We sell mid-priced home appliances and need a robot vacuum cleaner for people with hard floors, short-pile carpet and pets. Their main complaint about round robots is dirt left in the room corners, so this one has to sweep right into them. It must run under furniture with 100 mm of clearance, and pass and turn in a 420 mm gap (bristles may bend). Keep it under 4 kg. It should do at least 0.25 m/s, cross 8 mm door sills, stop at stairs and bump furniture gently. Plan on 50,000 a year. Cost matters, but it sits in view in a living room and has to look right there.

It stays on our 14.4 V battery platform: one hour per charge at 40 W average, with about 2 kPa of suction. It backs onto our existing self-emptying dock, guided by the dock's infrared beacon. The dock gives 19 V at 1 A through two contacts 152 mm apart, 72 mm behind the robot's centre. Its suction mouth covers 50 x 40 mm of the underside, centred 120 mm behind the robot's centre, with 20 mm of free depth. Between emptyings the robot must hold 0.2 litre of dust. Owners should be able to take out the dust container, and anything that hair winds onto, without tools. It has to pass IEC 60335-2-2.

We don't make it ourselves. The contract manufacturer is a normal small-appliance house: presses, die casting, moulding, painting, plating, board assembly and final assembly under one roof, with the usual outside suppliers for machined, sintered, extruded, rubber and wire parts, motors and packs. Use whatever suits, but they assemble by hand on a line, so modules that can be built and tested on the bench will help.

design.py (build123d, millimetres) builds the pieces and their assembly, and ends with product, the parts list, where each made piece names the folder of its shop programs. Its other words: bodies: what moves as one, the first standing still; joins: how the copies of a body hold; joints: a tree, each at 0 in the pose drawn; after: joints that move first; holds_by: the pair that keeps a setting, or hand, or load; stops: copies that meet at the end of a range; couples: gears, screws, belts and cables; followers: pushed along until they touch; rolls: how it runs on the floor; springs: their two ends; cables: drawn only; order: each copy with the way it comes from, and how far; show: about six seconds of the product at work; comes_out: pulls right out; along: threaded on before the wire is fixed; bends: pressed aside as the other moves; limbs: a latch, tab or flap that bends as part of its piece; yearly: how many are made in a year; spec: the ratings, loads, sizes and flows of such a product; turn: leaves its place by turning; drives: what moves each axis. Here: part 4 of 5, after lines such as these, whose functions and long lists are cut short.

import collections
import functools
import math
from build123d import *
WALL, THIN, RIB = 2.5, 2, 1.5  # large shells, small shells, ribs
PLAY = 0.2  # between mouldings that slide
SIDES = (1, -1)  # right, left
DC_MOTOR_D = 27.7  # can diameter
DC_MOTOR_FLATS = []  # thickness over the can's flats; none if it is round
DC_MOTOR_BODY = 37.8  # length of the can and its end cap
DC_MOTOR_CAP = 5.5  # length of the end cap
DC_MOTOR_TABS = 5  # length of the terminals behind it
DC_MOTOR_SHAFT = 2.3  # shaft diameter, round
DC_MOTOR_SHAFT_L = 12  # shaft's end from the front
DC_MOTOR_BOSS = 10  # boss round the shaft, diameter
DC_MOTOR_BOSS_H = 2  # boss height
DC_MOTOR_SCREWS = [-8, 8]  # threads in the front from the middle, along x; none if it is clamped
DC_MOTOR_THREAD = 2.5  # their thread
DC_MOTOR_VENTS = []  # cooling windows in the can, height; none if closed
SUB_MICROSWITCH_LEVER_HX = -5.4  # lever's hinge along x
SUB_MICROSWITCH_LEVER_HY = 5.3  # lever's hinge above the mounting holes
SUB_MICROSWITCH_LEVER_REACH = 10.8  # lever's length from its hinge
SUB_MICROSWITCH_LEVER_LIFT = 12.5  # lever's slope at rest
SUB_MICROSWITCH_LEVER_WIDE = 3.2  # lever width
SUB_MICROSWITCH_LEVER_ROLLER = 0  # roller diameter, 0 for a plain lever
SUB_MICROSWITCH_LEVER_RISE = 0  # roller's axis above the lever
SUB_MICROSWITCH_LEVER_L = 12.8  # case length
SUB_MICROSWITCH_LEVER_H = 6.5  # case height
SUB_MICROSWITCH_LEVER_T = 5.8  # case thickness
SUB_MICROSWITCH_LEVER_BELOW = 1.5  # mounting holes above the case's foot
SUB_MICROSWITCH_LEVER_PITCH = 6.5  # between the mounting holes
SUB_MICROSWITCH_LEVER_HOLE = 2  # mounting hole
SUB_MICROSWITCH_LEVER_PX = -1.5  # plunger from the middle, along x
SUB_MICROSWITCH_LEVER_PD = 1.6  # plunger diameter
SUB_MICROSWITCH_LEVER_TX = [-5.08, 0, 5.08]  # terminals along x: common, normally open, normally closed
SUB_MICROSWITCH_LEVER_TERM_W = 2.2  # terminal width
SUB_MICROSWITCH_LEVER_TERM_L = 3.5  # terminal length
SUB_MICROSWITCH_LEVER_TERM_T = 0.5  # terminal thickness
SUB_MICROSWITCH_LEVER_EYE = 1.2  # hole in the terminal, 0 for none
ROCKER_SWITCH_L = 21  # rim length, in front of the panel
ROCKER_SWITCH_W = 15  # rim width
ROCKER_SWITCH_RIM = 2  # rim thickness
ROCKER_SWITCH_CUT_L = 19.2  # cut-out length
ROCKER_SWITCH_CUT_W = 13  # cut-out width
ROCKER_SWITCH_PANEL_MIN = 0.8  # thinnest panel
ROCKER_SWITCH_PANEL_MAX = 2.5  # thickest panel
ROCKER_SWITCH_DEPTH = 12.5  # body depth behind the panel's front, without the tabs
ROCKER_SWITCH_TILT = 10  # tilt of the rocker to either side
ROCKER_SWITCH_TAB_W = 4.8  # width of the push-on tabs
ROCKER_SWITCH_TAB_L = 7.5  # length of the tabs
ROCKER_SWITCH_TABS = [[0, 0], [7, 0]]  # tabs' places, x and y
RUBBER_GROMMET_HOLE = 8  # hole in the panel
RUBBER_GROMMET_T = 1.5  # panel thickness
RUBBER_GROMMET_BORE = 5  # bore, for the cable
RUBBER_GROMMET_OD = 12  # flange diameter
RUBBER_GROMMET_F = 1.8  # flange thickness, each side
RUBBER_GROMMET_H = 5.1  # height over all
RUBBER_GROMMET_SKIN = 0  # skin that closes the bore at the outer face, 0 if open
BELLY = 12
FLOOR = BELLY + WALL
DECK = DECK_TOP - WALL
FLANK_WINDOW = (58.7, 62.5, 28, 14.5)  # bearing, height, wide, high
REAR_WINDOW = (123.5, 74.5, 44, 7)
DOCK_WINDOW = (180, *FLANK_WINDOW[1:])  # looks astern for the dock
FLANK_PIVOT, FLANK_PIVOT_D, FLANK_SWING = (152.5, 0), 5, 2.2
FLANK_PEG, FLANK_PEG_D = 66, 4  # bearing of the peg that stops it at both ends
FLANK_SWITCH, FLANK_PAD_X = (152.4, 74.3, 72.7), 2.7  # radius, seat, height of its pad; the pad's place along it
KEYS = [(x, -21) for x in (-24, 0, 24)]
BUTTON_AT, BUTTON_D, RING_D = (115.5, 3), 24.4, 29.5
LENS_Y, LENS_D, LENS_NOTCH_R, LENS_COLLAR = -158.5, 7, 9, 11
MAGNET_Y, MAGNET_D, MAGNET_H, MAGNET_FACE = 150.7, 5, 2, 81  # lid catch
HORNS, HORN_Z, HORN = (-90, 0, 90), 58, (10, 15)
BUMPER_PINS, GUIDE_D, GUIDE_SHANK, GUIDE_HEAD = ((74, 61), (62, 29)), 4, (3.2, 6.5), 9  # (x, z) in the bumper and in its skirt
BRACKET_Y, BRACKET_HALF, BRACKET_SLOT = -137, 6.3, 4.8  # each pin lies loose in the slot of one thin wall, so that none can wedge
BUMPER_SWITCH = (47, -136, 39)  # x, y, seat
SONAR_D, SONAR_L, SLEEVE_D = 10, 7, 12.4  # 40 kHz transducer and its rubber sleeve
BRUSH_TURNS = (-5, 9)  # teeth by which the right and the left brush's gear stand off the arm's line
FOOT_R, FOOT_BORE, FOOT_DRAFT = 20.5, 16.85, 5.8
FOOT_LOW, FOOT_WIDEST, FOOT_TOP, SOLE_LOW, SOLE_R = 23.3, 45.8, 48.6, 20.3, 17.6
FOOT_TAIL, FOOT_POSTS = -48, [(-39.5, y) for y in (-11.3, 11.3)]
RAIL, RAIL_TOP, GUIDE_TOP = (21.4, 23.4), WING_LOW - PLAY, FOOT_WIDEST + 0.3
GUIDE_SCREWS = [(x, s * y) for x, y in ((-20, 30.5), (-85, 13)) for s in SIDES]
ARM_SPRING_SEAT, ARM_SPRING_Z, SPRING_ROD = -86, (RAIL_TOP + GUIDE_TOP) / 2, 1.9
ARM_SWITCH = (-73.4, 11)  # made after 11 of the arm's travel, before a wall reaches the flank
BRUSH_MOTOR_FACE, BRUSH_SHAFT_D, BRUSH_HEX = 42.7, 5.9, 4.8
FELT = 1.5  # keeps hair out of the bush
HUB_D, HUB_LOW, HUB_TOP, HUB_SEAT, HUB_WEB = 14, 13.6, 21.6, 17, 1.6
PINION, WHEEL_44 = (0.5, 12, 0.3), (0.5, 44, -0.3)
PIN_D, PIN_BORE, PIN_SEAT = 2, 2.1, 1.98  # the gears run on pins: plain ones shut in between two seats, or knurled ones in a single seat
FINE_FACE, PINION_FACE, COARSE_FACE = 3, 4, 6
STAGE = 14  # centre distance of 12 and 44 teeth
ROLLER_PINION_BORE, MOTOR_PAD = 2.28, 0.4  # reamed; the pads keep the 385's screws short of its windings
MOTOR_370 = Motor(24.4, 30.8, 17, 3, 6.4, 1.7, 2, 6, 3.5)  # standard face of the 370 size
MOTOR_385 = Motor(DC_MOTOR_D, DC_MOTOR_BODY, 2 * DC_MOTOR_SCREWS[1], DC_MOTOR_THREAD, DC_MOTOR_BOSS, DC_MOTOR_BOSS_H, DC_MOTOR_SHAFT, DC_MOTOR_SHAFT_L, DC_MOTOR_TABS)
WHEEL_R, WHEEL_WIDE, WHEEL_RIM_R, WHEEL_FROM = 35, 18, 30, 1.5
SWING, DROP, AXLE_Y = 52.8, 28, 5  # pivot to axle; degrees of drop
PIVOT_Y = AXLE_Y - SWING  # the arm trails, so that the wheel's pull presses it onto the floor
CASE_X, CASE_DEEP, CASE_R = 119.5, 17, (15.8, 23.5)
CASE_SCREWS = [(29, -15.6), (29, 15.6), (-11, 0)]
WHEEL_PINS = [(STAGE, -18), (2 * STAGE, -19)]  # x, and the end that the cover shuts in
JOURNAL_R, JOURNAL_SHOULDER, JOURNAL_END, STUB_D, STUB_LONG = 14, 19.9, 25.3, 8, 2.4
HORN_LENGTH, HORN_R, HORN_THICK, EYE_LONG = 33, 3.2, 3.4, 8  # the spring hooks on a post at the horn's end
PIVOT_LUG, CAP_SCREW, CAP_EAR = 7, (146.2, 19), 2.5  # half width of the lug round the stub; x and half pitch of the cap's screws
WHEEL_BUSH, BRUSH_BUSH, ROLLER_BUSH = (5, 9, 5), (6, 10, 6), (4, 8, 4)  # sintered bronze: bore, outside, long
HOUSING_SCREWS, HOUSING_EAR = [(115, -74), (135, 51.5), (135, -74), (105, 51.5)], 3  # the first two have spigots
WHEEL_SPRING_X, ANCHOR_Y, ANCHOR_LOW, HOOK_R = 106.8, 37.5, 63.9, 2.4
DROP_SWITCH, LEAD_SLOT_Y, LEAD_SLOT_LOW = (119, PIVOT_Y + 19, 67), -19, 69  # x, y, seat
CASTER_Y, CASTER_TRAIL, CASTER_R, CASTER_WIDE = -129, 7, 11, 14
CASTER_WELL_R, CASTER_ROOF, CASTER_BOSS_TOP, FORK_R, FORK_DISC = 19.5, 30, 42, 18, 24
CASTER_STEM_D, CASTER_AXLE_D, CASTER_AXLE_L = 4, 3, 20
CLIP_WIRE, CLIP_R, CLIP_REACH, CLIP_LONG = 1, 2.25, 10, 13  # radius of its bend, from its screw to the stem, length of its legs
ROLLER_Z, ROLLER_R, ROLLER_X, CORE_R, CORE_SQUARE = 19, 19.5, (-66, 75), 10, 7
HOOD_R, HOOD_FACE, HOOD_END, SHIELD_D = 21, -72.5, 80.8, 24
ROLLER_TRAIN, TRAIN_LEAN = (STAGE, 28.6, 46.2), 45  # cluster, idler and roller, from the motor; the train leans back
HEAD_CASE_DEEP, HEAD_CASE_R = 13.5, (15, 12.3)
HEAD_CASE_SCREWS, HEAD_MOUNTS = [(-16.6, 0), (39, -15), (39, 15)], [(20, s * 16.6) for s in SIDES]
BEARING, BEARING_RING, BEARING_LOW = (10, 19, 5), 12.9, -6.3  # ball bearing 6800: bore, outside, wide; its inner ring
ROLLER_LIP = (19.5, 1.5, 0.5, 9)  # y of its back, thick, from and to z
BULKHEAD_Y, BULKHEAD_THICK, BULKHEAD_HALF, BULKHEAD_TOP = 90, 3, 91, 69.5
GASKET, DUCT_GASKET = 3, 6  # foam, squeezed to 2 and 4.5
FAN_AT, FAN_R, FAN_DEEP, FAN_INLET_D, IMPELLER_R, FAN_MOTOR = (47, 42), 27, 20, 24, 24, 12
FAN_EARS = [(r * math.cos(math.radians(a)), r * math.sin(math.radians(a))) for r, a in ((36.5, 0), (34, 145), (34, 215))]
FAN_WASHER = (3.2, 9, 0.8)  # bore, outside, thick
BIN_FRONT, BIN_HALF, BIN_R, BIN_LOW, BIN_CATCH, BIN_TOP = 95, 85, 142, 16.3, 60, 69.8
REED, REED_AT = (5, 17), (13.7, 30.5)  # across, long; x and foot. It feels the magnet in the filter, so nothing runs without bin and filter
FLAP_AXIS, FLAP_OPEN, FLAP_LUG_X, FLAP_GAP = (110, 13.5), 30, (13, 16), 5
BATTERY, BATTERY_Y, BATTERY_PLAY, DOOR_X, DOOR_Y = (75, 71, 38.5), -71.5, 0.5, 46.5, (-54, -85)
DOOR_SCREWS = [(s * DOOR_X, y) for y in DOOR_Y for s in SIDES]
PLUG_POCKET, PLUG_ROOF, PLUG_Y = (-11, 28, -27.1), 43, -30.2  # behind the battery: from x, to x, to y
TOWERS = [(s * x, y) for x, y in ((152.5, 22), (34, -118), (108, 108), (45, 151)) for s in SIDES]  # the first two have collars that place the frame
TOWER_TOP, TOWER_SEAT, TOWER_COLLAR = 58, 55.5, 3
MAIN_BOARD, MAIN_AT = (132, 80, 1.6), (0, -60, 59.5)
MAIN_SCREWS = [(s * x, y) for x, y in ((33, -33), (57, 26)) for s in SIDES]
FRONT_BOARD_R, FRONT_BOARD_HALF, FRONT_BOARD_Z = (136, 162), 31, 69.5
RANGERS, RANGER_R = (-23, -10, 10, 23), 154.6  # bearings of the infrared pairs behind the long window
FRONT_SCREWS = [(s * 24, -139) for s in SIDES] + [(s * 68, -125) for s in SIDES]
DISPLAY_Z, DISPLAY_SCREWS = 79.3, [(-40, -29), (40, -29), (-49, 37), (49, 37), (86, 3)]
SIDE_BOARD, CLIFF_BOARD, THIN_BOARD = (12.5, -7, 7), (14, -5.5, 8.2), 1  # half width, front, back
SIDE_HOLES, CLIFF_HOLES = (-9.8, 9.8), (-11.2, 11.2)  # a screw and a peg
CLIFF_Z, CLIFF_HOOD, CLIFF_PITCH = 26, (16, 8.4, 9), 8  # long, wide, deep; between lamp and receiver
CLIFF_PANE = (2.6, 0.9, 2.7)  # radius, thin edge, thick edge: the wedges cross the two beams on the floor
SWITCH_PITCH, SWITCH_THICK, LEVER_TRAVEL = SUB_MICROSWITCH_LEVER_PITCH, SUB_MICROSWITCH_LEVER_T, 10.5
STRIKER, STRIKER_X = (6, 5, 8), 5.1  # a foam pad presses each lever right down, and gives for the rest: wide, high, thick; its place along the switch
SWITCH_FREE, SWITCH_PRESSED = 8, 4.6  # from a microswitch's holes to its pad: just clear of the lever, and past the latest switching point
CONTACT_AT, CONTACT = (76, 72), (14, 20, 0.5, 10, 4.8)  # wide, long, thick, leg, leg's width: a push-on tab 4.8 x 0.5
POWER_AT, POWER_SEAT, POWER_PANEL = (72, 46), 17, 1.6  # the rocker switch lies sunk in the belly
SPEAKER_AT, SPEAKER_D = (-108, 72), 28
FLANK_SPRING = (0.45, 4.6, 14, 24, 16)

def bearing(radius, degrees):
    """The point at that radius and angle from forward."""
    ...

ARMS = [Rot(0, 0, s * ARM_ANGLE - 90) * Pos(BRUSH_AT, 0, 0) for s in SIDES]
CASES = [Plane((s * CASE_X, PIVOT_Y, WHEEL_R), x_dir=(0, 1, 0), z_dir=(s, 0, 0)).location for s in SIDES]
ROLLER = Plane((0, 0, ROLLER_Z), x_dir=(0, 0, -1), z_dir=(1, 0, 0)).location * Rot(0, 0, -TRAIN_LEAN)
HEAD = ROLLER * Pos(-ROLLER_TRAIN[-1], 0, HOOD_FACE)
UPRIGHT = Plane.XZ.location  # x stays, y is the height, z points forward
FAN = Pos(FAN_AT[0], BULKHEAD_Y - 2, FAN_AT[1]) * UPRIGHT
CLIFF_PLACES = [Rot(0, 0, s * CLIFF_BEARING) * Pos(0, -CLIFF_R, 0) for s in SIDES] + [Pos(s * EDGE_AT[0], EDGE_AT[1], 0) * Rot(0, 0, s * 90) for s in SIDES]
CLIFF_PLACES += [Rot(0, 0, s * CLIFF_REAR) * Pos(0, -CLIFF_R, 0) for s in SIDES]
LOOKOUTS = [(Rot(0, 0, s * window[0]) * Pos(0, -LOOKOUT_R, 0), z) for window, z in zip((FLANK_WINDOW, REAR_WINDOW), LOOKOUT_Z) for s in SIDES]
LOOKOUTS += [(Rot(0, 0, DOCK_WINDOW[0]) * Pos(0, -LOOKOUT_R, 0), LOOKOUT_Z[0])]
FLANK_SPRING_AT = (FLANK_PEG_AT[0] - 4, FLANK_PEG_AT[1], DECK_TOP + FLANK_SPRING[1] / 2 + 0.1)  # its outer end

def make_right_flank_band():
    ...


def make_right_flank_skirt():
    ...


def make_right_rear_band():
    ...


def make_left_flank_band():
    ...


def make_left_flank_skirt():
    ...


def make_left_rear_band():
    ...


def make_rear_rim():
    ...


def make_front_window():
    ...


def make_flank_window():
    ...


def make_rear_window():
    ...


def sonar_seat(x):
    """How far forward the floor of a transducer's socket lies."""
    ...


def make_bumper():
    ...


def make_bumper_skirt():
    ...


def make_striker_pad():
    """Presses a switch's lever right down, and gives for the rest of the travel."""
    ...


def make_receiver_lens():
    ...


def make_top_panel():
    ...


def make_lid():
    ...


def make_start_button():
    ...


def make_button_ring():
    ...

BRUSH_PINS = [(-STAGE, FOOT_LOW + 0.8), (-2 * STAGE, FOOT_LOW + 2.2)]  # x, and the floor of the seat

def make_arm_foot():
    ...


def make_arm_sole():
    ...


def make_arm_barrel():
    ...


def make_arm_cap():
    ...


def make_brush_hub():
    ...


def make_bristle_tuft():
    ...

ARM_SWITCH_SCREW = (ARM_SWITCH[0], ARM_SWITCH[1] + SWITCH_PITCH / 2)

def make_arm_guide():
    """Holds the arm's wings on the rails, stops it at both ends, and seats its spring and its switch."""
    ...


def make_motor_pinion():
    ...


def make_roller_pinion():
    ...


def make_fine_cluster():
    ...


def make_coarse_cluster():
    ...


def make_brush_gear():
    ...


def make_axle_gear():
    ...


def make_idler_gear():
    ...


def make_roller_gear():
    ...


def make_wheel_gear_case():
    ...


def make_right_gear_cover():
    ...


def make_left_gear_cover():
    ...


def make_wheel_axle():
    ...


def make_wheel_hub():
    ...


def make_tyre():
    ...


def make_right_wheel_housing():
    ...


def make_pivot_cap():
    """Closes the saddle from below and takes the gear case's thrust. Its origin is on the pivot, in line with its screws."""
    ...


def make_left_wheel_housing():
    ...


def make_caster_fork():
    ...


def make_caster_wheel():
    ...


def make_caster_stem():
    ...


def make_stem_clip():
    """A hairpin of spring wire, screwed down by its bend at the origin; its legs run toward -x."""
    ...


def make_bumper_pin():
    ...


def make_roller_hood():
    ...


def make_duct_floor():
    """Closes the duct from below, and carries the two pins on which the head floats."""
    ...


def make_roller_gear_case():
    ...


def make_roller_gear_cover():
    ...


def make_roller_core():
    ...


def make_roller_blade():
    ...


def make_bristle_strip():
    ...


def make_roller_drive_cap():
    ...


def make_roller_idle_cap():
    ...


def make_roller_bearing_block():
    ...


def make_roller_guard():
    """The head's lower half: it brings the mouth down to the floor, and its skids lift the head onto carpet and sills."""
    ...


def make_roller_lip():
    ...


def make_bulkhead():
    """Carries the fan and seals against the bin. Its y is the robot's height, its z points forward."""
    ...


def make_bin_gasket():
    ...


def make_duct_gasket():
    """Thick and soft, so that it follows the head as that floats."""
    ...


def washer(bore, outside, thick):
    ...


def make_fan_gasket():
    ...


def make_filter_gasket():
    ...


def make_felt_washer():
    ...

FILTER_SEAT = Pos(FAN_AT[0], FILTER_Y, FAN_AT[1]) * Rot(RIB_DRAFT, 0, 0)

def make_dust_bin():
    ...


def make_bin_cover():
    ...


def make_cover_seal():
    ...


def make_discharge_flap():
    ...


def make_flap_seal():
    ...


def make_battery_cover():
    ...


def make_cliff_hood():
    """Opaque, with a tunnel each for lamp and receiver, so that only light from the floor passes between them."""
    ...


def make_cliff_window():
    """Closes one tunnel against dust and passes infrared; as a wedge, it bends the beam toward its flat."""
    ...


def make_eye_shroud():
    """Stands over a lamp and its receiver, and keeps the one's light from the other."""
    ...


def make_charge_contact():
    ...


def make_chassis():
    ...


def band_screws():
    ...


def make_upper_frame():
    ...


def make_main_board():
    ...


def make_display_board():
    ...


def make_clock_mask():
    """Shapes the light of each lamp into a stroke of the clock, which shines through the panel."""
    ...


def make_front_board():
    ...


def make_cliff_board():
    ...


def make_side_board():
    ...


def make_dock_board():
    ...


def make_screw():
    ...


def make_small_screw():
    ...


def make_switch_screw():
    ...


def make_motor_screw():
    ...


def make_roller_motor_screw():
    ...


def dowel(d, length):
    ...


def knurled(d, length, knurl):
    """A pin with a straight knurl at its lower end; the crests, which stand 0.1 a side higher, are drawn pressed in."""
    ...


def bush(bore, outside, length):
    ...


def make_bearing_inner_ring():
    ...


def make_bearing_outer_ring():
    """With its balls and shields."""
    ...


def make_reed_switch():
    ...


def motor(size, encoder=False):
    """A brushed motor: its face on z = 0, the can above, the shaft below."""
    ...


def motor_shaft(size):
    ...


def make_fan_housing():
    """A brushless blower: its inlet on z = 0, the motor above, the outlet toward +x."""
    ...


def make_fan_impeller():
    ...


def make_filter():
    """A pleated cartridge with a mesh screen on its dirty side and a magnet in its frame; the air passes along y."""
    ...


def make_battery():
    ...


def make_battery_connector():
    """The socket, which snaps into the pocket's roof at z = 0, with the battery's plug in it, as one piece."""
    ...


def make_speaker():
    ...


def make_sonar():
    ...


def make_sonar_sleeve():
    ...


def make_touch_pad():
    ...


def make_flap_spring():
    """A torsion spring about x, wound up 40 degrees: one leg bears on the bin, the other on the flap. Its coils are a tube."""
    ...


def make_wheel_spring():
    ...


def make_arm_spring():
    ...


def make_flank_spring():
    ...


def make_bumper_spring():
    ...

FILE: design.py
def dc_motor_helper(width, top, length):
    with BuildSketch(Plane.XY.offset(top)) as outline:
        Circle(width / 2)
        for flats in DC_MOTOR_FLATS:
            Rectangle(width + 1, flats + width - DC_MOTOR_D, mode=Mode.INTERSECT)
    return extrude(outline.sketch, -length)

def make_dc_motor_motor():
    top = Align.CENTER, Align.CENTER, Align.MAX
    with BuildPart() as motor:
        add(dc_motor_helper(DC_MOTOR_D, 0, DC_MOTOR_BODY - DC_MOTOR_CAP))
        fillet(motor.faces().sort_by(Axis.Z)[-1].edges(), 0.9)  # the can is drawn from sheet
        add(dc_motor_helper(DC_MOTOR_D - 1, DC_MOTOR_CAP - DC_MOTOR_BODY, DC_MOTOR_CAP))  # plastic end cap
        Cylinder(DC_MOTOR_BOSS / 2, DC_MOTOR_BOSS_H, align=(Align.CENTER, Align.CENTER, Align.MIN))
        Cylinder(DC_MOTOR_SHAFT / 2 + 0.02, 2 * DC_MOTOR_BOSS_H + 2, mode=Mode.SUBTRACT)
        with Locations((0, 0, -DC_MOTOR_BODY)):
            Cylinder(DC_MOTOR_BOSS / 2, DC_MOTOR_TABS / 2, align=top)  # rear bearing
        with Locations((-DC_MOTOR_D * 0.33, 0, -DC_MOTOR_BODY), (DC_MOTOR_D * 0.33, 0, -DC_MOTOR_BODY)):
            Box(0.4, DC_MOTOR_D * 0.1, DC_MOTOR_TABS, align=top)  # terminals
        for x in DC_MOTOR_SCREWS:
            with Locations((x, 0, 0)):
                Cylinder(DC_MOTOR_THREAD / 2, 6, mode=Mode.SUBTRACT)
        for high in DC_MOTOR_VENTS:
            with Locations((0, DC_MOTOR_D / 2, -high), (0, -DC_MOTOR_D / 2, -high)):
                Box(DC_MOTOR_D * 0.35, 4, high, mode=Mode.SUBTRACT)
    return motor.part


def make_dc_motor_shaft():
    with BuildPart() as shaft:
        with Locations((0, 0, -DC_MOTOR_BOSS_H - 0.9)):
            Cylinder(DC_MOTOR_SHAFT / 2, DC_MOTOR_SHAFT_L + DC_MOTOR_BOSS_H + 0.9, align=(Align.CENTER, Align.CENTER, Align.MIN))
        chamfer(shaft.edges().group_by(Axis.Z)[-1], 0.2)
    return shaft.part


def make_sub_microswitch_lever_case():
    top = SUB_MICROSWITCH_LEVER_H - SUB_MICROSWITCH_LEVER_BELOW
    with BuildPart() as case:
        with Locations((0, top - SUB_MICROSWITCH_LEVER_H / 2, SUB_MICROSWITCH_LEVER_T / 2)):
            Box(SUB_MICROSWITCH_LEVER_L, SUB_MICROSWITCH_LEVER_H, SUB_MICROSWITCH_LEVER_T)
        chamfer(case.edges().filter_by(Axis.Z), 0.4)
        with Locations((-SUB_MICROSWITCH_LEVER_PITCH / 2, 0, SUB_MICROSWITCH_LEVER_T / 2), (SUB_MICROSWITCH_LEVER_PITCH / 2, 0, SUB_MICROSWITCH_LEVER_T / 2)):
            Cylinder(SUB_MICROSWITCH_LEVER_HOLE / 2, SUB_MICROSWITCH_LEVER_T, mode=Mode.SUBTRACT)
        with Locations((SUB_MICROSWITCH_LEVER_PX, top - 1.4, SUB_MICROSWITCH_LEVER_T / 2)):
            Box(SUB_MICROSWITCH_LEVER_PD + 0.9, 2.8, SUB_MICROSWITCH_LEVER_PD + 0.1, mode=Mode.SUBTRACT)  # the plunger's guide
        with Locations((SUB_MICROSWITCH_LEVER_HX, SUB_MICROSWITCH_LEVER_HY, SUB_MICROSWITCH_LEVER_T / 2)):
            Cylinder(0.65, SUB_MICROSWITCH_LEVER_WIDE + 0.2, mode=Mode.SUBTRACT)  # groove for the lever's hinge
        with BuildSketch(Plane.XY.offset(SUB_MICROSWITCH_LEVER_T - 1.2)):
            with Locations((0, top - SUB_MICROSWITCH_LEVER_H / 2)):
                Rectangle(SUB_MICROSWITCH_LEVER_L, SUB_MICROSWITCH_LEVER_H)
                Rectangle(SUB_MICROSWITCH_LEVER_L - 0.4, SUB_MICROSWITCH_LEVER_H - 0.4, mode=Mode.SUBTRACT)
        extrude(amount=0.15, mode=Mode.SUBTRACT)  # joint of case and cover
    return case.part


def make_sub_microswitch_lever_lever():
    under = (SUB_MICROSWITCH_LEVER_PX - SUB_MICROSWITCH_LEVER_HX) * math.tan(math.radians(SUB_MICROSWITCH_LEVER_LIFT)) + SUB_MICROSWITCH_LEVER_HY  # the lever's height over the plunger
    foot = SUB_MICROSWITCH_LEVER_H - SUB_MICROSWITCH_LEVER_BELOW - 1
    with BuildPart() as lever:
        with Locations(Location((SUB_MICROSWITCH_LEVER_HX, SUB_MICROSWITCH_LEVER_HY, SUB_MICROSWITCH_LEVER_T / 2), (0, 0, SUB_MICROSWITCH_LEVER_LIFT))):
            Cylinder(0.6, SUB_MICROSWITCH_LEVER_WIDE)  # rolled end, the hinge
            with Locations((SUB_MICROSWITCH_LEVER_REACH / 2, 0, 0)):
                Box(SUB_MICROSWITCH_LEVER_REACH, 0.3, SUB_MICROSWITCH_LEVER_WIDE)
            if SUB_MICROSWITCH_LEVER_ROLLER:
                with Locations((SUB_MICROSWITCH_LEVER_REACH, SUB_MICROSWITCH_LEVER_RISE / 2 + 0.3, SUB_MICROSWITCH_LEVER_WIDE / 2 - 0.15), (SUB_MICROSWITCH_LEVER_REACH, SUB_MICROSWITCH_LEVER_RISE / 2 + 0.3, 0.15 - SUB_MICROSWITCH_LEVER_WIDE / 2)):
                    Box(2, SUB_MICROSWITCH_LEVER_RISE + 0.9, 0.3)  # ears
                with Locations((SUB_MICROSWITCH_LEVER_REACH, SUB_MICROSWITCH_LEVER_RISE, 0)):
                    Cylinder(SUB_MICROSWITCH_LEVER_ROLLER / 2, SUB_MICROSWITCH_LEVER_WIDE - 0.6)
                    Cylinder(0.6, SUB_MICROSWITCH_LEVER_WIDE + 0.4)
        with Locations(Location((SUB_MICROSWITCH_LEVER_PX, (under - 0.1 + foot) / 2, SUB_MICROSWITCH_LEVER_T / 2), (90, 0, 0))):
            Cylinder(SUB_MICROSWITCH_LEVER_PD / 2, under - 0.1 - foot)  # the plunger, which follows the lever
    return lever.part


def make_sub_microswitch_lever_terminals():
    with BuildPart() as tabs:
        with Locations(*[(x, -SUB_MICROSWITCH_LEVER_BELOW - SUB_MICROSWITCH_LEVER_TERM_L / 2, SUB_MICROSWITCH_LEVER_T / 2) for x in SUB_MICROSWITCH_LEVER_TX]):
            Box(SUB_MICROSWITCH_LEVER_TERM_T, SUB_MICROSWITCH_LEVER_TERM_L, SUB_MICROSWITCH_LEVER_TERM_W)
        if SUB_MICROSWITCH_LEVER_EYE:
            with Locations(*[Location((x, -SUB_MICROSWITCH_LEVER_BELOW - SUB_MICROSWITCH_LEVER_TERM_L + 2.2, SUB_MICROSWITCH_LEVER_T / 2), (0, 90, 0)) for x in SUB_MICROSWITCH_LEVER_TX]):
                Cylinder(SUB_MICROSWITCH_LEVER_EYE / 2, 2, mode=Mode.SUBTRACT)
    return tabs.part


def make_rocker_switch_housing():
    with BuildPart() as housing:
        with Locations((0, 0, ROCKER_SWITCH_RIM / 2)):
            Box(ROCKER_SWITCH_L, ROCKER_SWITCH_W, ROCKER_SWITCH_RIM)
        fillet(housing.edges().filter_by(Axis.Z), 1)
        chamfer(housing.faces().sort_by(Axis.Z)[-1].edges(), 0.5)
        with Locations((0, 0, -ROCKER_SWITCH_DEPTH / 2)):
            Box(ROCKER_SWITCH_CUT_L - 0.3, ROCKER_SWITCH_CUT_W - 0.3, ROCKER_SWITCH_DEPTH)
        with BuildSketch(Plane.XZ):  # snap wedges at both ends; their slopes take every panel thickness
            end = ROCKER_SWITCH_CUT_L / 2 - 0.2
            Polygon((end, -ROCKER_SWITCH_PANEL_MIN), (end + 0.75, -ROCKER_SWITCH_PANEL_MAX - 0.4), (end, -ROCKER_SWITCH_DEPTH * 0.65), align=None)
            mirror(about=Plane.YZ)
        extrude(amount=ROCKER_SWITCH_CUT_W * 0.22, both=True)
        with Locations((0, 0, -2.5 - ROCKER_SWITCH_L / 10)):  # well for the rocker
            Box(ROCKER_SWITCH_CUT_L - 2.3, ROCKER_SWITCH_CUT_W - 1.7, ROCKER_SWITCH_L, align=(Align.CENTER, Align.CENTER, Align.MIN), mode=Mode.SUBTRACT)
        with Locations(Location((0, 0, ROCKER_SWITCH_RIM / 2), (90, 0, 0))):
            Cylinder(0.65, ROCKER_SWITCH_CUT_W - 0.8, mode=Mode.SUBTRACT)  # the rocker's pivots snap in here
        with Locations(*[(x, y, -ROCKER_SWITCH_DEPTH - ROCKER_SWITCH_TAB_L / 2) for x, y in ROCKER_SWITCH_TABS]):
            Box(0.8, ROCKER_SWITCH_TAB_W, ROCKER_SWITCH_TAB_L)
        with Locations(*[Location((x, y, -ROCKER_SWITCH_DEPTH - ROCKER_SWITCH_TAB_L * 0.6), (0, 90, 0)) for x, y in ROCKER_SWITCH_TABS]):
            Cylinder(ROCKER_SWITCH_TAB_W / 7, 2, mode=Mode.SUBTRACT)
    return housing.part


def make_rocker_switch_rocker():
    r, slope = ROCKER_SWITCH_CUT_L / 2 - 1.3, math.tan(math.radians(ROCKER_SWITCH_TILT))
    top = ROCKER_SWITCH_RIM / 2 + 0.3  # height of the V's bottom above the pivot
    with BuildPart() as level:
        with BuildSketch(Plane.XZ):
            Circle(r)
            Polygon((0, top), (r, top + r * slope), (r, -2), (-r, -2), (-r, top + r * slope), align=None, mode=Mode.INTERSECT)
        extrude(amount=ROCKER_SWITCH_CUT_W / 2 - 1, both=True)
        with Locations(Location((0, 0, 0), (90, 0, 0))):
            Cylinder(0.6, ROCKER_SWITCH_CUT_W - 0.9)
        with BuildSketch(Plane(Location((0.55 * r, 0, top + 0.55 * r * slope), (0, -ROCKER_SWITCH_TILT, 0)))):
            Rectangle(r * 0.4, 0.6)  # I: on
        extrude(amount=-0.2, mode=Mode.SUBTRACT)
        with BuildSketch(Plane(Location((-0.55 * r, 0, top + 0.55 * r * slope), (0, ROCKER_SWITCH_TILT, 0)))):
            Circle(r * 0.2)  # O: off
            Circle(r * 0.2 - 0.5, mode=Mode.SUBTRACT)
        extrude(amount=-0.2, mode=Mode.SUBTRACT)
    with BuildPart() as rocker:  # tilted to off; it is turned to on where it is placed
        with Locations(Location((0, 0, ROCKER_SWITCH_RIM / 2), (0, -ROCKER_SWITCH_TILT, 0))):
            add(level.part)
    return rocker.part


def make_rubber_grommet_grommet():
    with BuildPart() as grommet:
        with Locations((0, 0, RUBBER_GROMMET_F / 2), (0, 0, -RUBBER_GROMMET_T - RUBBER_GROMMET_F / 2)):
            Cylinder(RUBBER_GROMMET_OD / 2, RUBBER_GROMMET_F)
        fillet(grommet.edges(), 0.4 * RUBBER_GROMMET_F)
        with Locations((0, 0, -RUBBER_GROMMET_T / 2)):
            Cylinder(RUBBER_GROMMET_HOLE / 2, RUBBER_GROMMET_T)  # the groove that the panel sits in
        with Locations((0, 0, RUBBER_GROMMET_F - RUBBER_GROMMET_SKIN)):
            Cylinder(RUBBER_GROMMET_BORE / 2, RUBBER_GROMMET_H - RUBBER_GROMMET_SKIN, align=(Align.CENTER, Align.CENTER, Align.MAX), mode=Mode.SUBTRACT)
        rims = grommet.edges().filter_by(GeomType.CIRCLE).filter_by(lambda e: abs(e.radius - RUBBER_GROMMET_BORE / 2) < 0.01).sort_by(Axis.Z)
        fillet(rims[:1] if RUBBER_GROMMET_SKIN else rims, 0.2 * RUBBER_GROMMET_F)
    return grommet.part


# ---------------------------------------------------------------- where the pieces stand

FLIP, ALONG_X, BACKWARD = Rot(180, 0, 0), Rot(0, 90, 0), Rot(-90, 0, 0)  # z down, z to the right, z to the rear


def within(frames, *points):
    return [frame * Pos(*point) for frame in frames for point in points]


def level(points, z):
    return [(x, y, z) for x, y in points]


def switch_at(x, y, low, faces, tip):
    """A microswitch whose lever faces +y or -y, with its free end toward +x or -x."""
    turn = Rot(0, 0, 90 - 90 * tip)
    return Pos(x, y, low) * turn if faces == tip else Pos(x, y, low + SWITCH_THICK) * turn * FLIP


def striker(switch, reach, along=STRIKER_X):
    """The place of a pad's back, when its face is so far from the switch's holes."""
    return switch * Pos(along, reach + STRIKER[2], SWITCH_THICK / 2) * Rot(90, 0, 0)


AXLES = within(CASES, (SWING, 0, 0))
BRUSH_GEARS = [arm * Rot(0, 0, turns * 360 / WHEEL_44[1]) for arm, turns in zip(ARMS, BRUSH_TURNS)]
BRUSHES = [gear * Rot(0, 0, s * 60) for gear, s in zip(BRUSH_GEARS, SIDES)]  # one flat further on its hexagon
BRUSH_MOTORS = within(ARMS, (-STAGE, 0, BRUSH_MOTOR_FACE))
WHEEL_MOTORS = [CASES[0], CASES[1] * Rot(0, 0, 180)]  # their sockets point up
MOTORS = [*WHEEL_MOTORS, *BRUSH_MOTORS]
FINE_CLUSTERS = within(CASES, (STAGE, 0, -10)) + within(BRUSH_MOTORS, (-STAGE, 0, -10)) + within(BRUSH_MOTORS, (0, 0, -13.5))
COARSE_CLUSTERS = within(CASES, (2 * STAGE, 0, 0.5 - CASE_DEEP)) + within([HEAD], (STAGE, 0, 0.5 - HEAD_CASE_DEEP))
ROLLER_BEARING = HEAD * Pos(ROLLER_TRAIN[-1], 0, BEARING_LOW)
IDLER_AT = HEAD * Pos(ROLLER_TRAIN[1], 0, 0.7 - HEAD_CASE_DEEP)
CASTER = Pos(0, CASTER_Y, 0)
CASTER_WHEEL = CASTER * Pos(0, CASTER_TRAIL, CASTER_R) * ALONG_X
BULKHEAD = Pos(0, BULKHEAD_Y, 0) * UPRIGHT
REED_PLACE = Pos(REED_AT[0], BULKHEAD_Y - REED[0] / 2, REED_AT[1])
GROMMETS = within([FAN], *level(FAN_EARS, 0))
SONARS = [UPRIGHT * Pos(x, HORN_Z, sonar_seat(x) - SONAR_L) for x in HORNS]
SWITCHES = [switch_at(s * DROP_SWITCH[0], DROP_SWITCH[1], DROP_SWITCH[2] - SWITCH_THICK, -1, -s) for s in SIDES]
SWITCHES += [arm * Pos(*ARM_SWITCH, RAIL_TOP - SWITCH_THICK) * Rot(0, 0, -90) for arm in ARMS]
SWITCHES += [switch_at(s * BUMPER_SWITCH[0], *BUMPER_SWITCH[1:], -1, s) for s in SIDES]
SWITCHES += [Rot(0, 0, s * FLANK_WINDOW[0]) * switch_at(0, -FLANK_SWITCH[0], FLANK_SWITCH[1] - SWITCH_THICK, -1, -s) for s in SIDES]
RAISED = Pos(0, PIVOT_Y, WHEEL_R) * Rot(DROP, 0, 0) * Pos(0, -PIVOT_Y, -WHEEL_R)
STRIKERS = [RAISED * striker(switch, SWITCH_PRESSED) for switch in SWITCHES[:2]]
STRIKERS += [arm * Pos(FOOT_TAIL, ARM_SWITCH[1] - STRIKER_X, FOOT_WIDEST) * Rot(0, -FOOT_DRAFT, 0) * Pos(0, 0, -5.4) * Rot(0, -90, 0) * Rot(0, 0, 90) for arm in ARMS]
STRIKERS += [striker(switch, SWITCH_FREE) for switch in SWITCHES[4:6]]
STRIKERS += [Pos(0, 0, FLANK_SWITCH[2] - FLANK_SWITCH[1] + SWITCH_THICK / 2) * striker(switch, SWITCH_FREE, FLANK_PAD_X) for switch in SWITCHES[6:]]
LEVERS = within(SWITCHES, (SUB_MICROSWITCH_LEVER_HX, SUB_MICROSWITCH_LEVER_HY, SWITCH_THICK / 2))
POWER_SWITCH = Pos(*POWER_AT, POWER_SEAT) * FLIP
ROCKER = POWER_SWITCH * Pos(0, 0, ROCKER_SWITCH_RIM / 2)
ROLLER_MOTOR_AT = HEAD * Rot(0, 0, 90) * FLIP
SWITCH_SCREWS = [Pos(s * (DROP_SWITCH[0] + SWITCH_PITCH / 2), DROP_SWITCH[1], DROP_SWITCH[2] - SWITCH_THICK) * FLIP for s in SIDES]
SWITCH_SCREWS += [arm * Pos(*ARM_SWITCH_SCREW, RAIL_TOP - SWITCH_THICK) * FLIP for arm in ARMS]
SWITCH_SCREWS += [Pos(s * (BUMPER_SWITCH[0] - SWITCH_PITCH / 2), BUMPER_SWITCH[1], BUMPER_SWITCH[2] + SWITCH_THICK) for s in SIDES]
SWITCH_SCREWS += [Rot(0, 0, s * FLANK_WINDOW[0]) * Pos(s * SWITCH_PITCH / 2, -FLANK_SWITCH[0], FLANK_SWITCH[1] - SWITCH_THICK) * FLIP for s in SIDES]
WHEEL_SPRINGS = [Pos(s * WHEEL_SPRING_X, ANCHOR_Y + HOOK_R, WHEEL_R + HORN_LENGTH) * UPRIGHT for s in SIDES]
HOOK_POSTS = [Pos(s * WHEEL_SPRING_X, ANCHOR_Y, ANCHOR_LOW) * FLIP for s in SIDES]
PIVOT_CAPS = [Pos(s * CAP_SCREW[0], PIVOT_Y, WHEEL_R) * Rot(0, 0, 90 - 90 * s) for s in SIDES]
FLANK_PIVOTS = [Pos(s * FLANK_PIVOT[0], FLANK_PIVOT[1], DECK - 0.3) * FLIP for s in SIDES]
FLANK_SPRINGS = [Pos(s * (FLANK_SPRING_AT[0] - FLANK_SPRING[-1]), *FLANK_SPRING_AT[1:]) * Rot(0, 90 * s, 0) for s in SIDES]
ARM_SPRINGS = [arm * Pos(ARM_SPRING_SEAT, 0, ARM_SPRING_Z) * ALONG_X for arm in ARMS]
BUMPER_SPRINGS = [UPRIGHT * Pos(s * x, z, -BRACKET_Y) for x, z in BUMPER_PINS for s in SIDES]
STEM_CLIP = CASTER * Pos(CLIP_REACH, 0, CASTER_BOSS_TOP + CLIP_WIRE / 2)
CLIFF_BOARDS = within(CLIFF_PLACES, (0, 0, CLIFF_Z))
CLIFF_WINDOWS = [place * Rot(0, 0, turn) * Pos(CLIFF_PITCH / 2, 0, CLIFF_PANE[2] - CLIFF_HOOD[2]) for place in CLIFF_BOARDS for turn in (0, 180)]
*SIDE_BOARDS, DOCK_BOARD = [place * Pos(0, 0, z) for place, z in LOOKOUTS]
SHROUDS = within(SIDE_BOARDS, (0, 0, THIN_BOARD)) + [Rot(0, 0, a) * Pos(0, -RANGER_R, FRONT_BOARD_Z + MAIN_BOARD[2]) for a in RANGERS]

if __name__ == "__main__":
    screw, small_screw, motor_screw = make_screw(), make_small_screw(), make_motor_screw()
    foot, sole, barrel, cap, guide = make_arm_foot(), make_arm_sole(), make_arm_barrel(), make_arm_cap(), make_arm_guide()
    brush_hub, tuft, brush_gear = make_brush_hub(), make_bristle_tuft(), make_brush_gear()
    pinion, fine_cluster, coarse_cluster = make_motor_pinion(), make_fine_cluster(), make_coarse_cluster()
    gear_case, axle, axle_gear, wheel_hub, tyre = make_wheel_gear_case(), make_wheel_axle(), make_axle_gear(), make_wheel_hub(), make_tyre()
    flank_window, rear_window = make_flank_window(), make_rear_window()
    long_pin, gear_pin, short_pin, magnet = dowel(PIN_D, 18), dowel(PIN_D, 16), knurled(PIN_D, 12, 4.4), dowel(MAGNET_D, MAGNET_H)
    assembly = Compound(children=[
        Location() * make_chassis(),  # Chassis-1
        Location() * make_upper_frame(),  # Upper frame-1
        Location() * make_right_flank_band(),  # Right flank band-1
        Location() * make_left_flank_band(),  # Left flank band-1
        Location() * make_right_flank_skirt(),  # Right flank skirt-1
        Location() * make_left_flank_skirt(),  # Left flank skirt-1
        *[place * washer(3.2, 7, 0.5) for place in FLANK_PIVOTS],  # Flank washer
        *[place * Pos(0, 0, 0.5) * small_screw for place in FLANK_PIVOTS],  # Flank screw
        *[place * make_flank_spring() for place in FLANK_SPRINGS],  # Flank spring
        Location() * make_right_rear_band(),  # Right rear band-1
        Location() * make_left_rear_band(),  # Left rear band-1
        Location() * make_rear_rim(),  # Rear rim-1
        *[Rot(0, 0, a) * flank_window for a in (FLANK_WINDOW[0], -FLANK_WINDOW[0], DOCK_WINDOW[0])],  # Flank window
        *[Rot(0, 0, s * REAR_WINDOW[0]) * rear_window for s in SIDES],  # Rear window
        Location() * make_top_panel(),  # Top panel-1
        Location() * make_lid(),  # Lid-1
        Pos(0, MAGNET_Y, MAGNET_FACE + 0.3) * magnet,  # Lid magnet-1
        Pos(0, MAGNET_Y, MAGNET_FACE - MAGNET_H) * magnet,  # Lid magnet-2
        Pos(*BUTTON_AT) * make_start_button(),  # Start button-1
        Pos(*BUTTON_AT) * make_button_ring(),  # Button ring-1
        *[Pos(x, y, TOWER_SEAT) * FLIP * screw for x, y in TOWERS],  # Frame screw
        *[Pos(x, y, DECK) * FLIP * small_screw for x, y in band_screws()],  # Band screw

        Location() * make_bumper(),  # Bumper-1
        Location() * make_bumper_skirt(),  # Bumper skirt-1
        Location() * make_front_window(),  # Front window-1
        Pos(0, LENS_Y, 0) * make_receiver_lens(),  # Receiver lens-1
        *[place * make_sonar() for place in SONARS],  # Ultrasonic transducer
        *[place * make_sonar_sleeve() for place in SONARS],  # Transducer sleeve
        *[place * Pos(0, 0, -THIN) * FLIP * make_bumper_pin() for place in BUMPER_SPRINGS],  # Bumper pin
        *[place * make_bumper_spring() for place in BUMPER_SPRINGS],  # Bumper spring

        *[arm * foot for arm in ARMS],  # Arm foot
        *[arm * sole for arm in ARMS],  # Arm sole
        *[arm * barrel for arm in ARMS],  # Arm barrel
        *[arm * cap for arm in ARMS],  # Arm cap
        *[arm * guide for arm in ARMS],  # Arm guide
        *[place * make_arm_spring() for place in ARM_SPRINGS],  # Arm spring
        *[place * screw for place in within(ARMS, *level(GUIDE_SCREWS, GUIDE_TOP))],  # Guide screw
        *[place * small_screw for place in within(ARMS, *level(FOOT_POSTS, BRUSH_MOTOR_FACE))],  # Barrel screw
        *[place * motor(MOTOR_370) for place in BRUSH_MOTORS],  # Brush motor
        *[place * motor_shaft(MOTOR_370) for place in BRUSH_MOTORS],  # Brush motor shaft
        *[place * gear_pin for place in within(ARMS, (BRUSH_PINS[1][0], 0, BRUSH_PINS[1][1]))],  # Long brush gear pin
        *[place * short_pin for place in within(ARMS, (BRUSH_PINS[0][0], 0, BRUSH_PINS[0][1]))],  # Short brush gear pin
        *[place * bush(*BRUSH_BUSH) for place in within(ARMS, (0, 0, FOOT_LOW))],  # Brush bush
        *[place * make_felt_washer() for place in within(ARMS, (0, 0, FOOT_LOW - FELT))],  # Felt washer
        *[place * brush_gear for place in BRUSH_GEARS],  # Brush gear
        *[place * brush_hub for place in BRUSHES],  # Brush hub
        *[place * Rot(0, 0, turn) * tuft for place in BRUSHES for turn in (0, 120, 240)],  # Bristle tuft
        *[place * FLIP * small_screw for place in within(BRUSHES, (0, 0, HUB_SEAT - HUB_WEB))],  # Brush screw

        *[place * Pos(0, 0, -MOTOR_370.shaft_long) * pinion for place in MOTORS],  # Motor pinion
        *[place * Pos(0, s * MOTOR_370.pitch / 2, -THIN) * FLIP * motor_screw for place in MOTORS for s in SIDES],  # Motor screw
        *[place * fine_cluster for place in FINE_CLUSTERS],  # Fine cluster gear
        *[place * coarse_cluster for place in COARSE_CLUSTERS],  # Coarse cluster gear

        *[place * gear_case for place in CASES],  # Wheel gear case
        CASES[0] * make_right_gear_cover(),  # Right gear cover-1
        CASES[1] * make_left_gear_cover(),  # Left gear cover-1
        *[place * FLIP * small_screw for place in within(CASES, *level(CASE_SCREWS, -CASE_DEEP - THIN))],  # Gear cover screw
        *[place * motor(MOTOR_370, encoder=True) for place in WHEEL_MOTORS],  # Wheel motor
        *[place * motor_shaft(MOTOR_370) for place in WHEEL_MOTORS],  # Wheel motor shaft
        *[place * long_pin for place in within(CASES, *[(x, 0, z) for x, z in WHEEL_PINS])],  # Wheel gear pin
        *[place * bush(*WHEEL_BUSH) for place in within(AXLES, (0, 0, 0.5 - WHEEL_BUSH[2]), (0, 0, -CASE_DEEP - THIN))],  # Wheel bush
        *[place * axle for place in AXLES],  # Wheel axle
        *[place * axle_gear for place in AXLES],  # Axle gear
        *[place * wheel_hub for place in AXLES],  # Wheel hub
        *[place * tyre for place in AXLES],  # Tyre
        Location() * make_right_wheel_housing(),  # Right wheel housing-1
        Location() * make_left_wheel_housing(),  # Left wheel housing-1
        *[Pos(s * x, y, WHEEL_R + HOUSING_EAR) * screw for s in SIDES for x, y in HOUSING_SCREWS],  # Housing screw
        *[place * make_pivot_cap() for place in PIVOT_CAPS],  # Pivot cap
        *[place * FLIP * small_screw for place in within(PIVOT_CAPS, *[(0, s * CAP_SCREW[1], -CAP_EAR) for s in SIDES])],  # Pivot cap screw
        *[place * make_wheel_spring() for place in WHEEL_SPRINGS],  # Wheel spring
        *[place * washer(3.2, 7, 0.5) for place in HOOK_POSTS],  # Hook washer
        *[place * Pos(0, 0, 0.5) * small_screw for place in HOOK_POSTS],  # Hook screw
        *[place * make_sub_microswitch_lever_case() for place in SWITCHES],  # Microswitch
        *[place * make_sub_microswitch_lever_lever() for place in SWITCHES],  # Microswitch lever
        *[place * make_sub_microswitch_lever_terminals() for place in SWITCHES],  # Microswitch terminals
        *[place * make_switch_screw() for place in SWITCH_SCREWS],  # Switch screw
        *[place * make_striker_pad() for place in STRIKERS],  # Striker pad

        CASTER * make_caster_fork(),  # Caster fork-1
        CASTER * make_caster_stem(),  # Caster stem-1
        STEM_CLIP * make_stem_clip(),  # Stem clip-1
        STEM_CLIP * Pos(0, 0, CLIP_WIRE / 2) * screw,  # Stem clip screw-1
        CASTER_WHEEL * make_caster_wheel(),  # Caster wheel-1
        CASTER_WHEEL * Pos(0, 0, -CASTER_AXLE_L / 2) * dowel(CASTER_AXLE_D, CASTER_AXLE_L),  # Caster axle-1

        Location() * make_roller_hood(),  # Roller hood-1
        Location() * make_duct_floor(),  # Duct floor-1
        HEAD * make_roller_gear_case(),  # Roller gear case-1
        HEAD * make_roller_gear_cover(),  # Roller gear cover-1
        *[place * FLIP * small_screw for place in within([HEAD], *level(HEAD_CASE_SCREWS, -HEAD_CASE_DEEP - THIN))],  # Roller cover screw
        *[place * FLIP * small_screw for place in within([HEAD], *level(HEAD_MOUNTS, -THIN))],  # Roller case screw
        ROLLER_MOTOR_AT * make_dc_motor_motor(),  # Roller motor-1
        ROLLER_MOTOR_AT * make_dc_motor_shaft(),  # Roller motor shaft-1
        HEAD * Pos(0, 0, -MOTOR_385.boss_high - 0.4 - PINION_FACE) * make_roller_pinion(),  # Roller pinion-1
        *[HEAD * Pos(0, s * MOTOR_385.pitch / 2, -THIN - MOTOR_PAD) * FLIP * make_roller_motor_screw() for s in SIDES],  # Roller motor screw
        *[HEAD * Pos(x, 0, -16.8) * gear_pin for x in ROLLER_TRAIN[:2]],  # Roller gear pin
        ROLLER_BEARING * make_bearing_outer_ring(),  # Roller bearing-1
        ROLLER_BEARING * make_bearing_inner_ring(),  # Roller bearing inner ring-1
        HEAD * Pos(ROLLER_TRAIN[-1], 0, -HEAD_CASE_DEEP - ROLLER_BUSH[2]) * bush(*ROLLER_BUSH),  # Roller bush-1
        ROLLER * Pos(0, 0, HOOD_END) * bush(*ROLLER_BUSH),  # Roller bush-2
        IDLER_AT * make_idler_gear(),  # Idler gear-1
        HEAD * Pos(ROLLER_TRAIN[-1], 0, 0) * make_roller_gear(),  # Roller gear-1
        ROLLER * make_roller_core(),  # Roller core-1
        *[ROLLER * Rot(0, 0, turn) * make_roller_blade() for turn in (0, 180)],  # Roller blade
        *[ROLLER * Rot(0, 0, turn) * make_bristle_strip() for turn in (90, 270)],  # Bristle strip
        ROLLER * Pos(0, 0, ROLLER_X[0]) * FLIP * make_roller_drive_cap(),  # Roller drive cap-1
        ROLLER * Pos(0, 0, ROLLER_X[1]) * make_roller_idle_cap(),  # Roller idle cap-1
        Pos(HOOD_END, 0, ROLLER_Z) * ALONG_X * make_roller_bearing_block(),  # Roller bearing block-1
        Location() * make_roller_guard(),  # Roller guard-1
        Pos(0, ROLLER_LIP[0], 0) * UPRIGHT * make_roller_lip(),  # Roller lip-1

        BULKHEAD * make_bulkhead(),  # Bulkhead-1
        BULKHEAD * make_duct_gasket(),  # Duct gasket-1
        BULKHEAD * Pos(*FAN_AT) * make_fan_gasket(),  # Fan gasket-1
        BULKHEAD * Pos(0, 0, -BULKHEAD_THICK - GASKET) * make_bin_gasket(),  # Bin gasket-1
        REED_PLACE * make_reed_switch(),  # Filter switch-1

        FAN * make_fan_housing(),  # Suction fan-1
        FAN * make_fan_impeller(),  # Fan impeller-1
        *[place * make_rubber_grommet_grommet() for place in within(GROMMETS, (0, 0, RUBBER_GROMMET_F + RUBBER_GROMMET_T))],  # Fan grommet
        *[place * washer(*FAN_WASHER) for place in within(GROMMETS, (0, 0, RUBBER_GROMMET_H))],  # Fan washer
        *[place * small_screw for place in within(GROMMETS, (0, 0, RUBBER_GROMMET_H + FAN_WASHER[2]))],  # Fan screw
        Location() * make_dust_bin(),  # Dust bin-1
        Location() * make_bin_cover(),  # Bin cover-1
        Pos(0, 0, BIN_TOP - GASKET) * make_cover_seal(),  # Cover seal-1
        FILTER_SEAT * make_filter(),  # Filter-1
        FILTER_SEAT * UPRIGHT * make_filter_gasket(),  # Filter gasket-1
        Location() * make_discharge_flap(),  # Discharge flap-1
        Pos(0, 0, FLAP_AXIS[1] + THIN) * make_flap_seal(),  # Flap seal-1
        Pos(-FLAP_LUG_X[1], *FLAP_AXIS) * ALONG_X * dowel(PIN_D, 2 * FLAP_LUG_X[1]),  # Flap pin-1
        Pos(0, *FLAP_AXIS) * make_flap_spring(),  # Flap spring-1

        Pos(0, BATTERY_Y, FLOOR) * make_battery(),  # Battery-1
        Pos(0, PLUG_Y, PLUG_ROOF) * make_battery_connector(),  # Battery connector-1
        Location() * make_battery_cover(),  # Battery cover-1
        *[Pos(x, y, FLOOR) * FLIP * screw for x, y in DOOR_SCREWS],  # Battery cover screw
        *[Pos(s * CONTACT_AT[0], CONTACT_AT[1], BELLY - CONTACT[2]) * make_charge_contact() for s in SIDES],  # Charge contact
        POWER_SWITCH * make_rocker_switch_housing(),  # Power switch-1
        ROCKER * Rot(0, 2 * ROCKER_SWITCH_TILT, 0) * Pos(0, 0, -ROCKER_SWITCH_RIM / 2) * make_rocker_switch_rocker(),  # Power rocker-1
        Pos(*SPEAKER_AT, FLOOR) * make_speaker(),  # Speaker-1
        Pos(*MAIN_AT) * make_main_board(),  # Main board-1
        *[place * small_screw for place in within([Pos(*MAIN_AT)], *level(MAIN_SCREWS, MAIN_BOARD[2]))],  # Main board screw
        Pos(0, 0, FRONT_BOARD_Z) * make_front_board(),  # Front board-1
        *[Pos(x, y, FRONT_BOARD_Z + MAIN_BOARD[2]) * small_screw for x, y in FRONT_SCREWS],  # Front board screw
        Pos(0, 0, DISPLAY_Z) * make_display_board(),  # Display board-1
        *[Pos(x, y, DISPLAY_Z + THIN_BOARD) * small_screw for x, y in DISPLAY_SCREWS],  # Display board screw
        Pos(0, 0, DISPLAY_Z + THIN_BOARD) * make_clock_mask(),  # Clock mask-1
        *[Pos(x, y, DISPLAY_Z + THIN_BOARD) * make_touch_pad() for x, y in KEYS],  # Touch pad
        *[place * make_cliff_board() for place in CLIFF_BOARDS],  # Cliff board
        *[place * small_screw for place in within(CLIFF_BOARDS, (CLIFF_HOLES[0], 0, THIN_BOARD))],  # Cliff board screw
        *[place * make_cliff_hood() for place in CLIFF_BOARDS],  # Cliff hood
        *[place * make_cliff_window() for place in CLIFF_WINDOWS],  # Cliff window
        *[place * make_side_board() for place in SIDE_BOARDS],  # Side board
        DOCK_BOARD * make_dock_board(),  # Dock board-1
        *[place * FLIP * small_screw for place in within([*SIDE_BOARDS, DOCK_BOARD], (SIDE_HOLES[0], 0, 0))],  # Side board screw
        *[place * make_eye_shroud() for place in SHROUDS],  # Eye shroud
    ])


# ---------------------------------------------------------------- the product

UP, DOWN, FORE, AFT, RIGHT, LEFT = (0, 0, 1), (0, 0, -1), (0, -1, 0), (0, 1, 0), (1, 0, 0), (-1, 0, 0)
HANDS = list(zip((1, 2), ("right", "left"), SIDES))  # number of the copy, name, sign of x
CHAMPAGNE, GREY, WHITE, BLACK, NATURAL = "#a8957f paint", "#b4b2ad plastic", "white plastic", "black plastic", "#eeeadf plastic"
SWITCH = "subminiature microswitch with lever, 13 x 6, 3 A, solder tags"
SWITCH_PARTS = ("Microswitch", "Microswitch lever", "Microswitch terminals")
ROCKER_SWITCH = "rectangular rocker switch 21 x 15, cut-out 19.2 x 13, 1-pole, 10 A"
WHEEL_MOTOR = "brushed DC motor 370, 12 V, 5500 rpm, 0.4 A, shaft with flat and knurl, with magnetic encoder and suppression capacitors"
BRUSH_MOTOR = "brushed DC motor 370, 12 V, 7000 rpm, 0.2 A, shaft with flat and knurl, with suppression capacitors"
ROLLER_MOTOR = "small brushed DC motor 385, 12 V, 9500 rpm, long-life type for 1000 h, with suppression capacitors"
BLOWER = "brushless fan motor with impeller and driver, 14.4 V 20 W, 22500 rpm"
BALL_BEARING = "ball bearing 6800-2RS, 10 x 19 x 5"


def point(place, x=0, y=0, z=0):
    return [round(v, 3) for v in (place * Pos(x, y, z)).position]


def way(place, x=0, y=0, z=0):
    return [round(v, 5) for v in (place * Pos(x, y, z)).position - place.position]


def copies(name, count, group=1):
    """The names of the first, second or a later group of so many copies."""
    return [f"{name}-{k + 1}" for k in range(count * (group - 1), count * group)]


def of(k, *names):
    return [f"{name}-{k}" for name in names]


def made(material, finish, *names, **more):
    return {name: {"folder": name.lower().replace(" ", "_"), "material": material, "finish": finish, **more} for name in names}


def standard(size, *names):
    return {name: {"bought": size} for name in names}


def unit(bought, material, finish, grams, **more):
    return {"bought": bought, "material": material, "finish": finish, "grams": grams, **more}


def tapped(d, pitch, mouths, deep):
    return [{"male": False, "d": d, "pitch": pitch, "from": [x, y, 0], "to": [x, y, deep]} for x, y in mouths]


def hinge(body, on, place, **more):
    return {"name": body, "type": "hinge", "on": on, "moves": body, "at": point(place), "axis": way(place, z=1), **more}


def train(*stages):
    """Spur stages from the output back to the motor: each is (joint, its copy, teeth toward the output, teeth toward the motor)."""
    return [{"follows": b[0], "drive": a[0], "ratio": -a[3][1] / b[2][1], "between": [b[1], a[1]]} for a, b in zip(stages, stages[1:])]


def put(names, comes=None, travel=30, **more):
    return {"put": [names] if isinstance(names, str) else names, **({"from": comes, "travel": travel} if comes else {}), **more}


def group(name, steps, comes, travel=30):
    """Built aside, then put in as one."""
    return [{"group": name, "steps": steps}, put("@" + name, comes, travel)]


def spring(copy, place, size, first, second):
    return {"copy": copy, "from": [first, point(place)], "to": [second, point(place, z=size[4])]}


def motor_steps(name, copy, place, pinion, screws):
    """A motor goes into its case, is screwed from the gears' side, and gets its pinion while its shaft is backed."""
    return [put(of(copy, name, name + " shaft"), way(place, z=1), 50), put(screws, way(place, z=-1)), put(pinion, way(place, z=-1), 20)]


def wheel_steps(k, hand, s):
    """The whole module is built and sprung on the bench."""
    out, inward, cover = (s, 0, 0), (-s, 0, 0), f"{hand.title()} gear cover-1"
    outer_bush, inner_bush = copies("Wheel bush", 2, k)
    swing_arm = [
        put(f"Wheel gear case-{k}"),
        put(outer_bush, inward),
        put(copies("Wheel gear pin", 2, k), inward),
        *motor_steps("Wheel motor", k, CASES[k - 1], f"Motor pinion-{k}", copies("Motor screw", 2, k)),
        put(f"Fine cluster gear-{k}", inward),
        put(f"Coarse cluster gear-{k}", inward),
        *group(f"{hand} axle", [put(f"Wheel axle-{k}"), put(f"Axle gear-{k}", out)], inward, 40),
        *group(f"{hand} gear cover", [put(cover), put(inner_bush, out)], inward),
        put(copies("Gear cover screw", 3, k), inward),
        put(f"Striker pad-{k}", way(STRIKERS[k - 1], z=1), 10),
        *group(f"{hand} tyred wheel", [put(f"Wheel hub-{k}"), put(f"Tyre-{k}", out)], out),
    ]
    module = [
        put(f"{hand.title()} wheel housing-1"),
        put(of(k, *SWITCH_PARTS), DOWN, 45),
        put(f"Switch screw-{k}", DOWN, 45),
        put(f"Hook washer-{k}", DOWN, 45),
        put(f"Hook screw-{k}", DOWN, 45),
        {"group": f"{hand} swing arm", "steps": swing_arm},
        put(f"@{hand} swing arm", path=[[s * (STUB_LONG + PLAY), 0, 0], [0, 0, -60]]),
        put(f"Pivot cap-{k}", DOWN, 20),
        put(copies("Pivot cap screw", 2, k), DOWN, 20),
        put(f"Wheel spring-{k}", UP, 15),  # hooked on the anchor, then drawn onto the horn's post, both in view through the window
    ]
    return [*group(f"{hand} wheel module", module, UP, 80), put(copies("Housing screw", 4, k), UP, 55)]


def arm_steps(k, hand):
    barrel = [put(f"Arm barrel-{k}"), *motor_steps("Brush motor", k, BRUSH_MOTORS[k - 1], f"Motor pinion-{k + 2}", copies("Motor screw", 2, k + 2))]
    arm = [
        put(f"Arm foot-{k}"),
        put(of(k, "Brush bush", "Long brush gear pin", "Short brush gear pin"), UP),
        put(f"Felt washer-{k}", DOWN),
        put(f"Arm sole-{k}", DOWN),
        put(f"Brush gear-{k}", UP, 35),
        put(f"Brush screw-{k}", DOWN),
        put(f"Fine cluster gear-{k + 4}", UP),
        put(f"Fine cluster gear-{k + 2}", UP),
        *group(f"{hand} barrel", barrel, UP),
        put(copies("Barrel screw", 2, k), UP, 50),
        put(f"Striker pad-{k + 2}", way(ARMS[k - 1], x=-1), 10),
    ]
    guide = [put(f"Arm guide-{k}"), put(of(k + 2, *SWITCH_PARTS), DOWN), put(f"Switch screw-{k + 2}", DOWN), put(f"Arm spring-{k}", way(ARMS[k - 1], x=1), 42)]
    return [*group(f"{hand} brush arm", arm, UP, 70), *group(f"{hand} guide", guide, UP, 50), put(copies("Guide screw", 4, k), UP, 50)]


def brush_steps(k, hand):
    tufts = [put(name, way(BRUSHES[k - 1] * Rot(0, 0, 120 * n), x=1), 15) for n, name in enumerate(copies("Bristle tuft", 3, k))]
    return group(f"{hand} side brush", [put(f"Brush hub-{k}"), *tufts], DOWN)


def band_steps(band, window, bearing_angle):
    return group(band, [put(band + "-1"), put(window, (*bearing(1, bearing_angle), 0), 10)], UP, 45)


def flank_steps(k, hand, s):
    outward = (*bearing(1, s * FLANK_WINDOW[0]), 0)
    flank = [put(f"{hand.title()} flank band-1"), put(f"{hand.title()} flank skirt-1", DOWN), put(f"Flank window-{k}", outward, 10), put(f"Striker pad-{k + 6}", way(STRIKERS[k + 5], z=1), 10)]
    return [
        {"group": f"{hand} flank", "steps": flank},
        put(f"@{hand} flank", path=[[0, 0, 4], [round(40 * v, 2) for v in bearing(1, s * FLANK_PEG)] + [0]]),
        put(f"Flank washer-{k}", DOWN, 20),
        put(f"Flank screw-{k}", DOWN, 20),
        put(f"Flank spring-{k}", UP, 15),
    ]


def cliff_steps(k):
    hood = [put(f"Cliff hood-{k}"), put(copies("Cliff window", 2, k), DOWN, 10)]
    return group(f"cliff sensor {k}", [put(f"Cliff board-{k}"), *group(f"glazed hood {k}", hood, DOWN)], UP, 60)


FACE_370 = tapped(MOTOR_370.thread, 0.5, [(0, s * MOTOR_370.pitch / 2) for s in SIDES], 3.5)
ROLLER_STRIPS = copies("Roller blade", 2) + copies("Bristle strip", 2)
BODIES = {"chassis": ["Chassis-1"]}
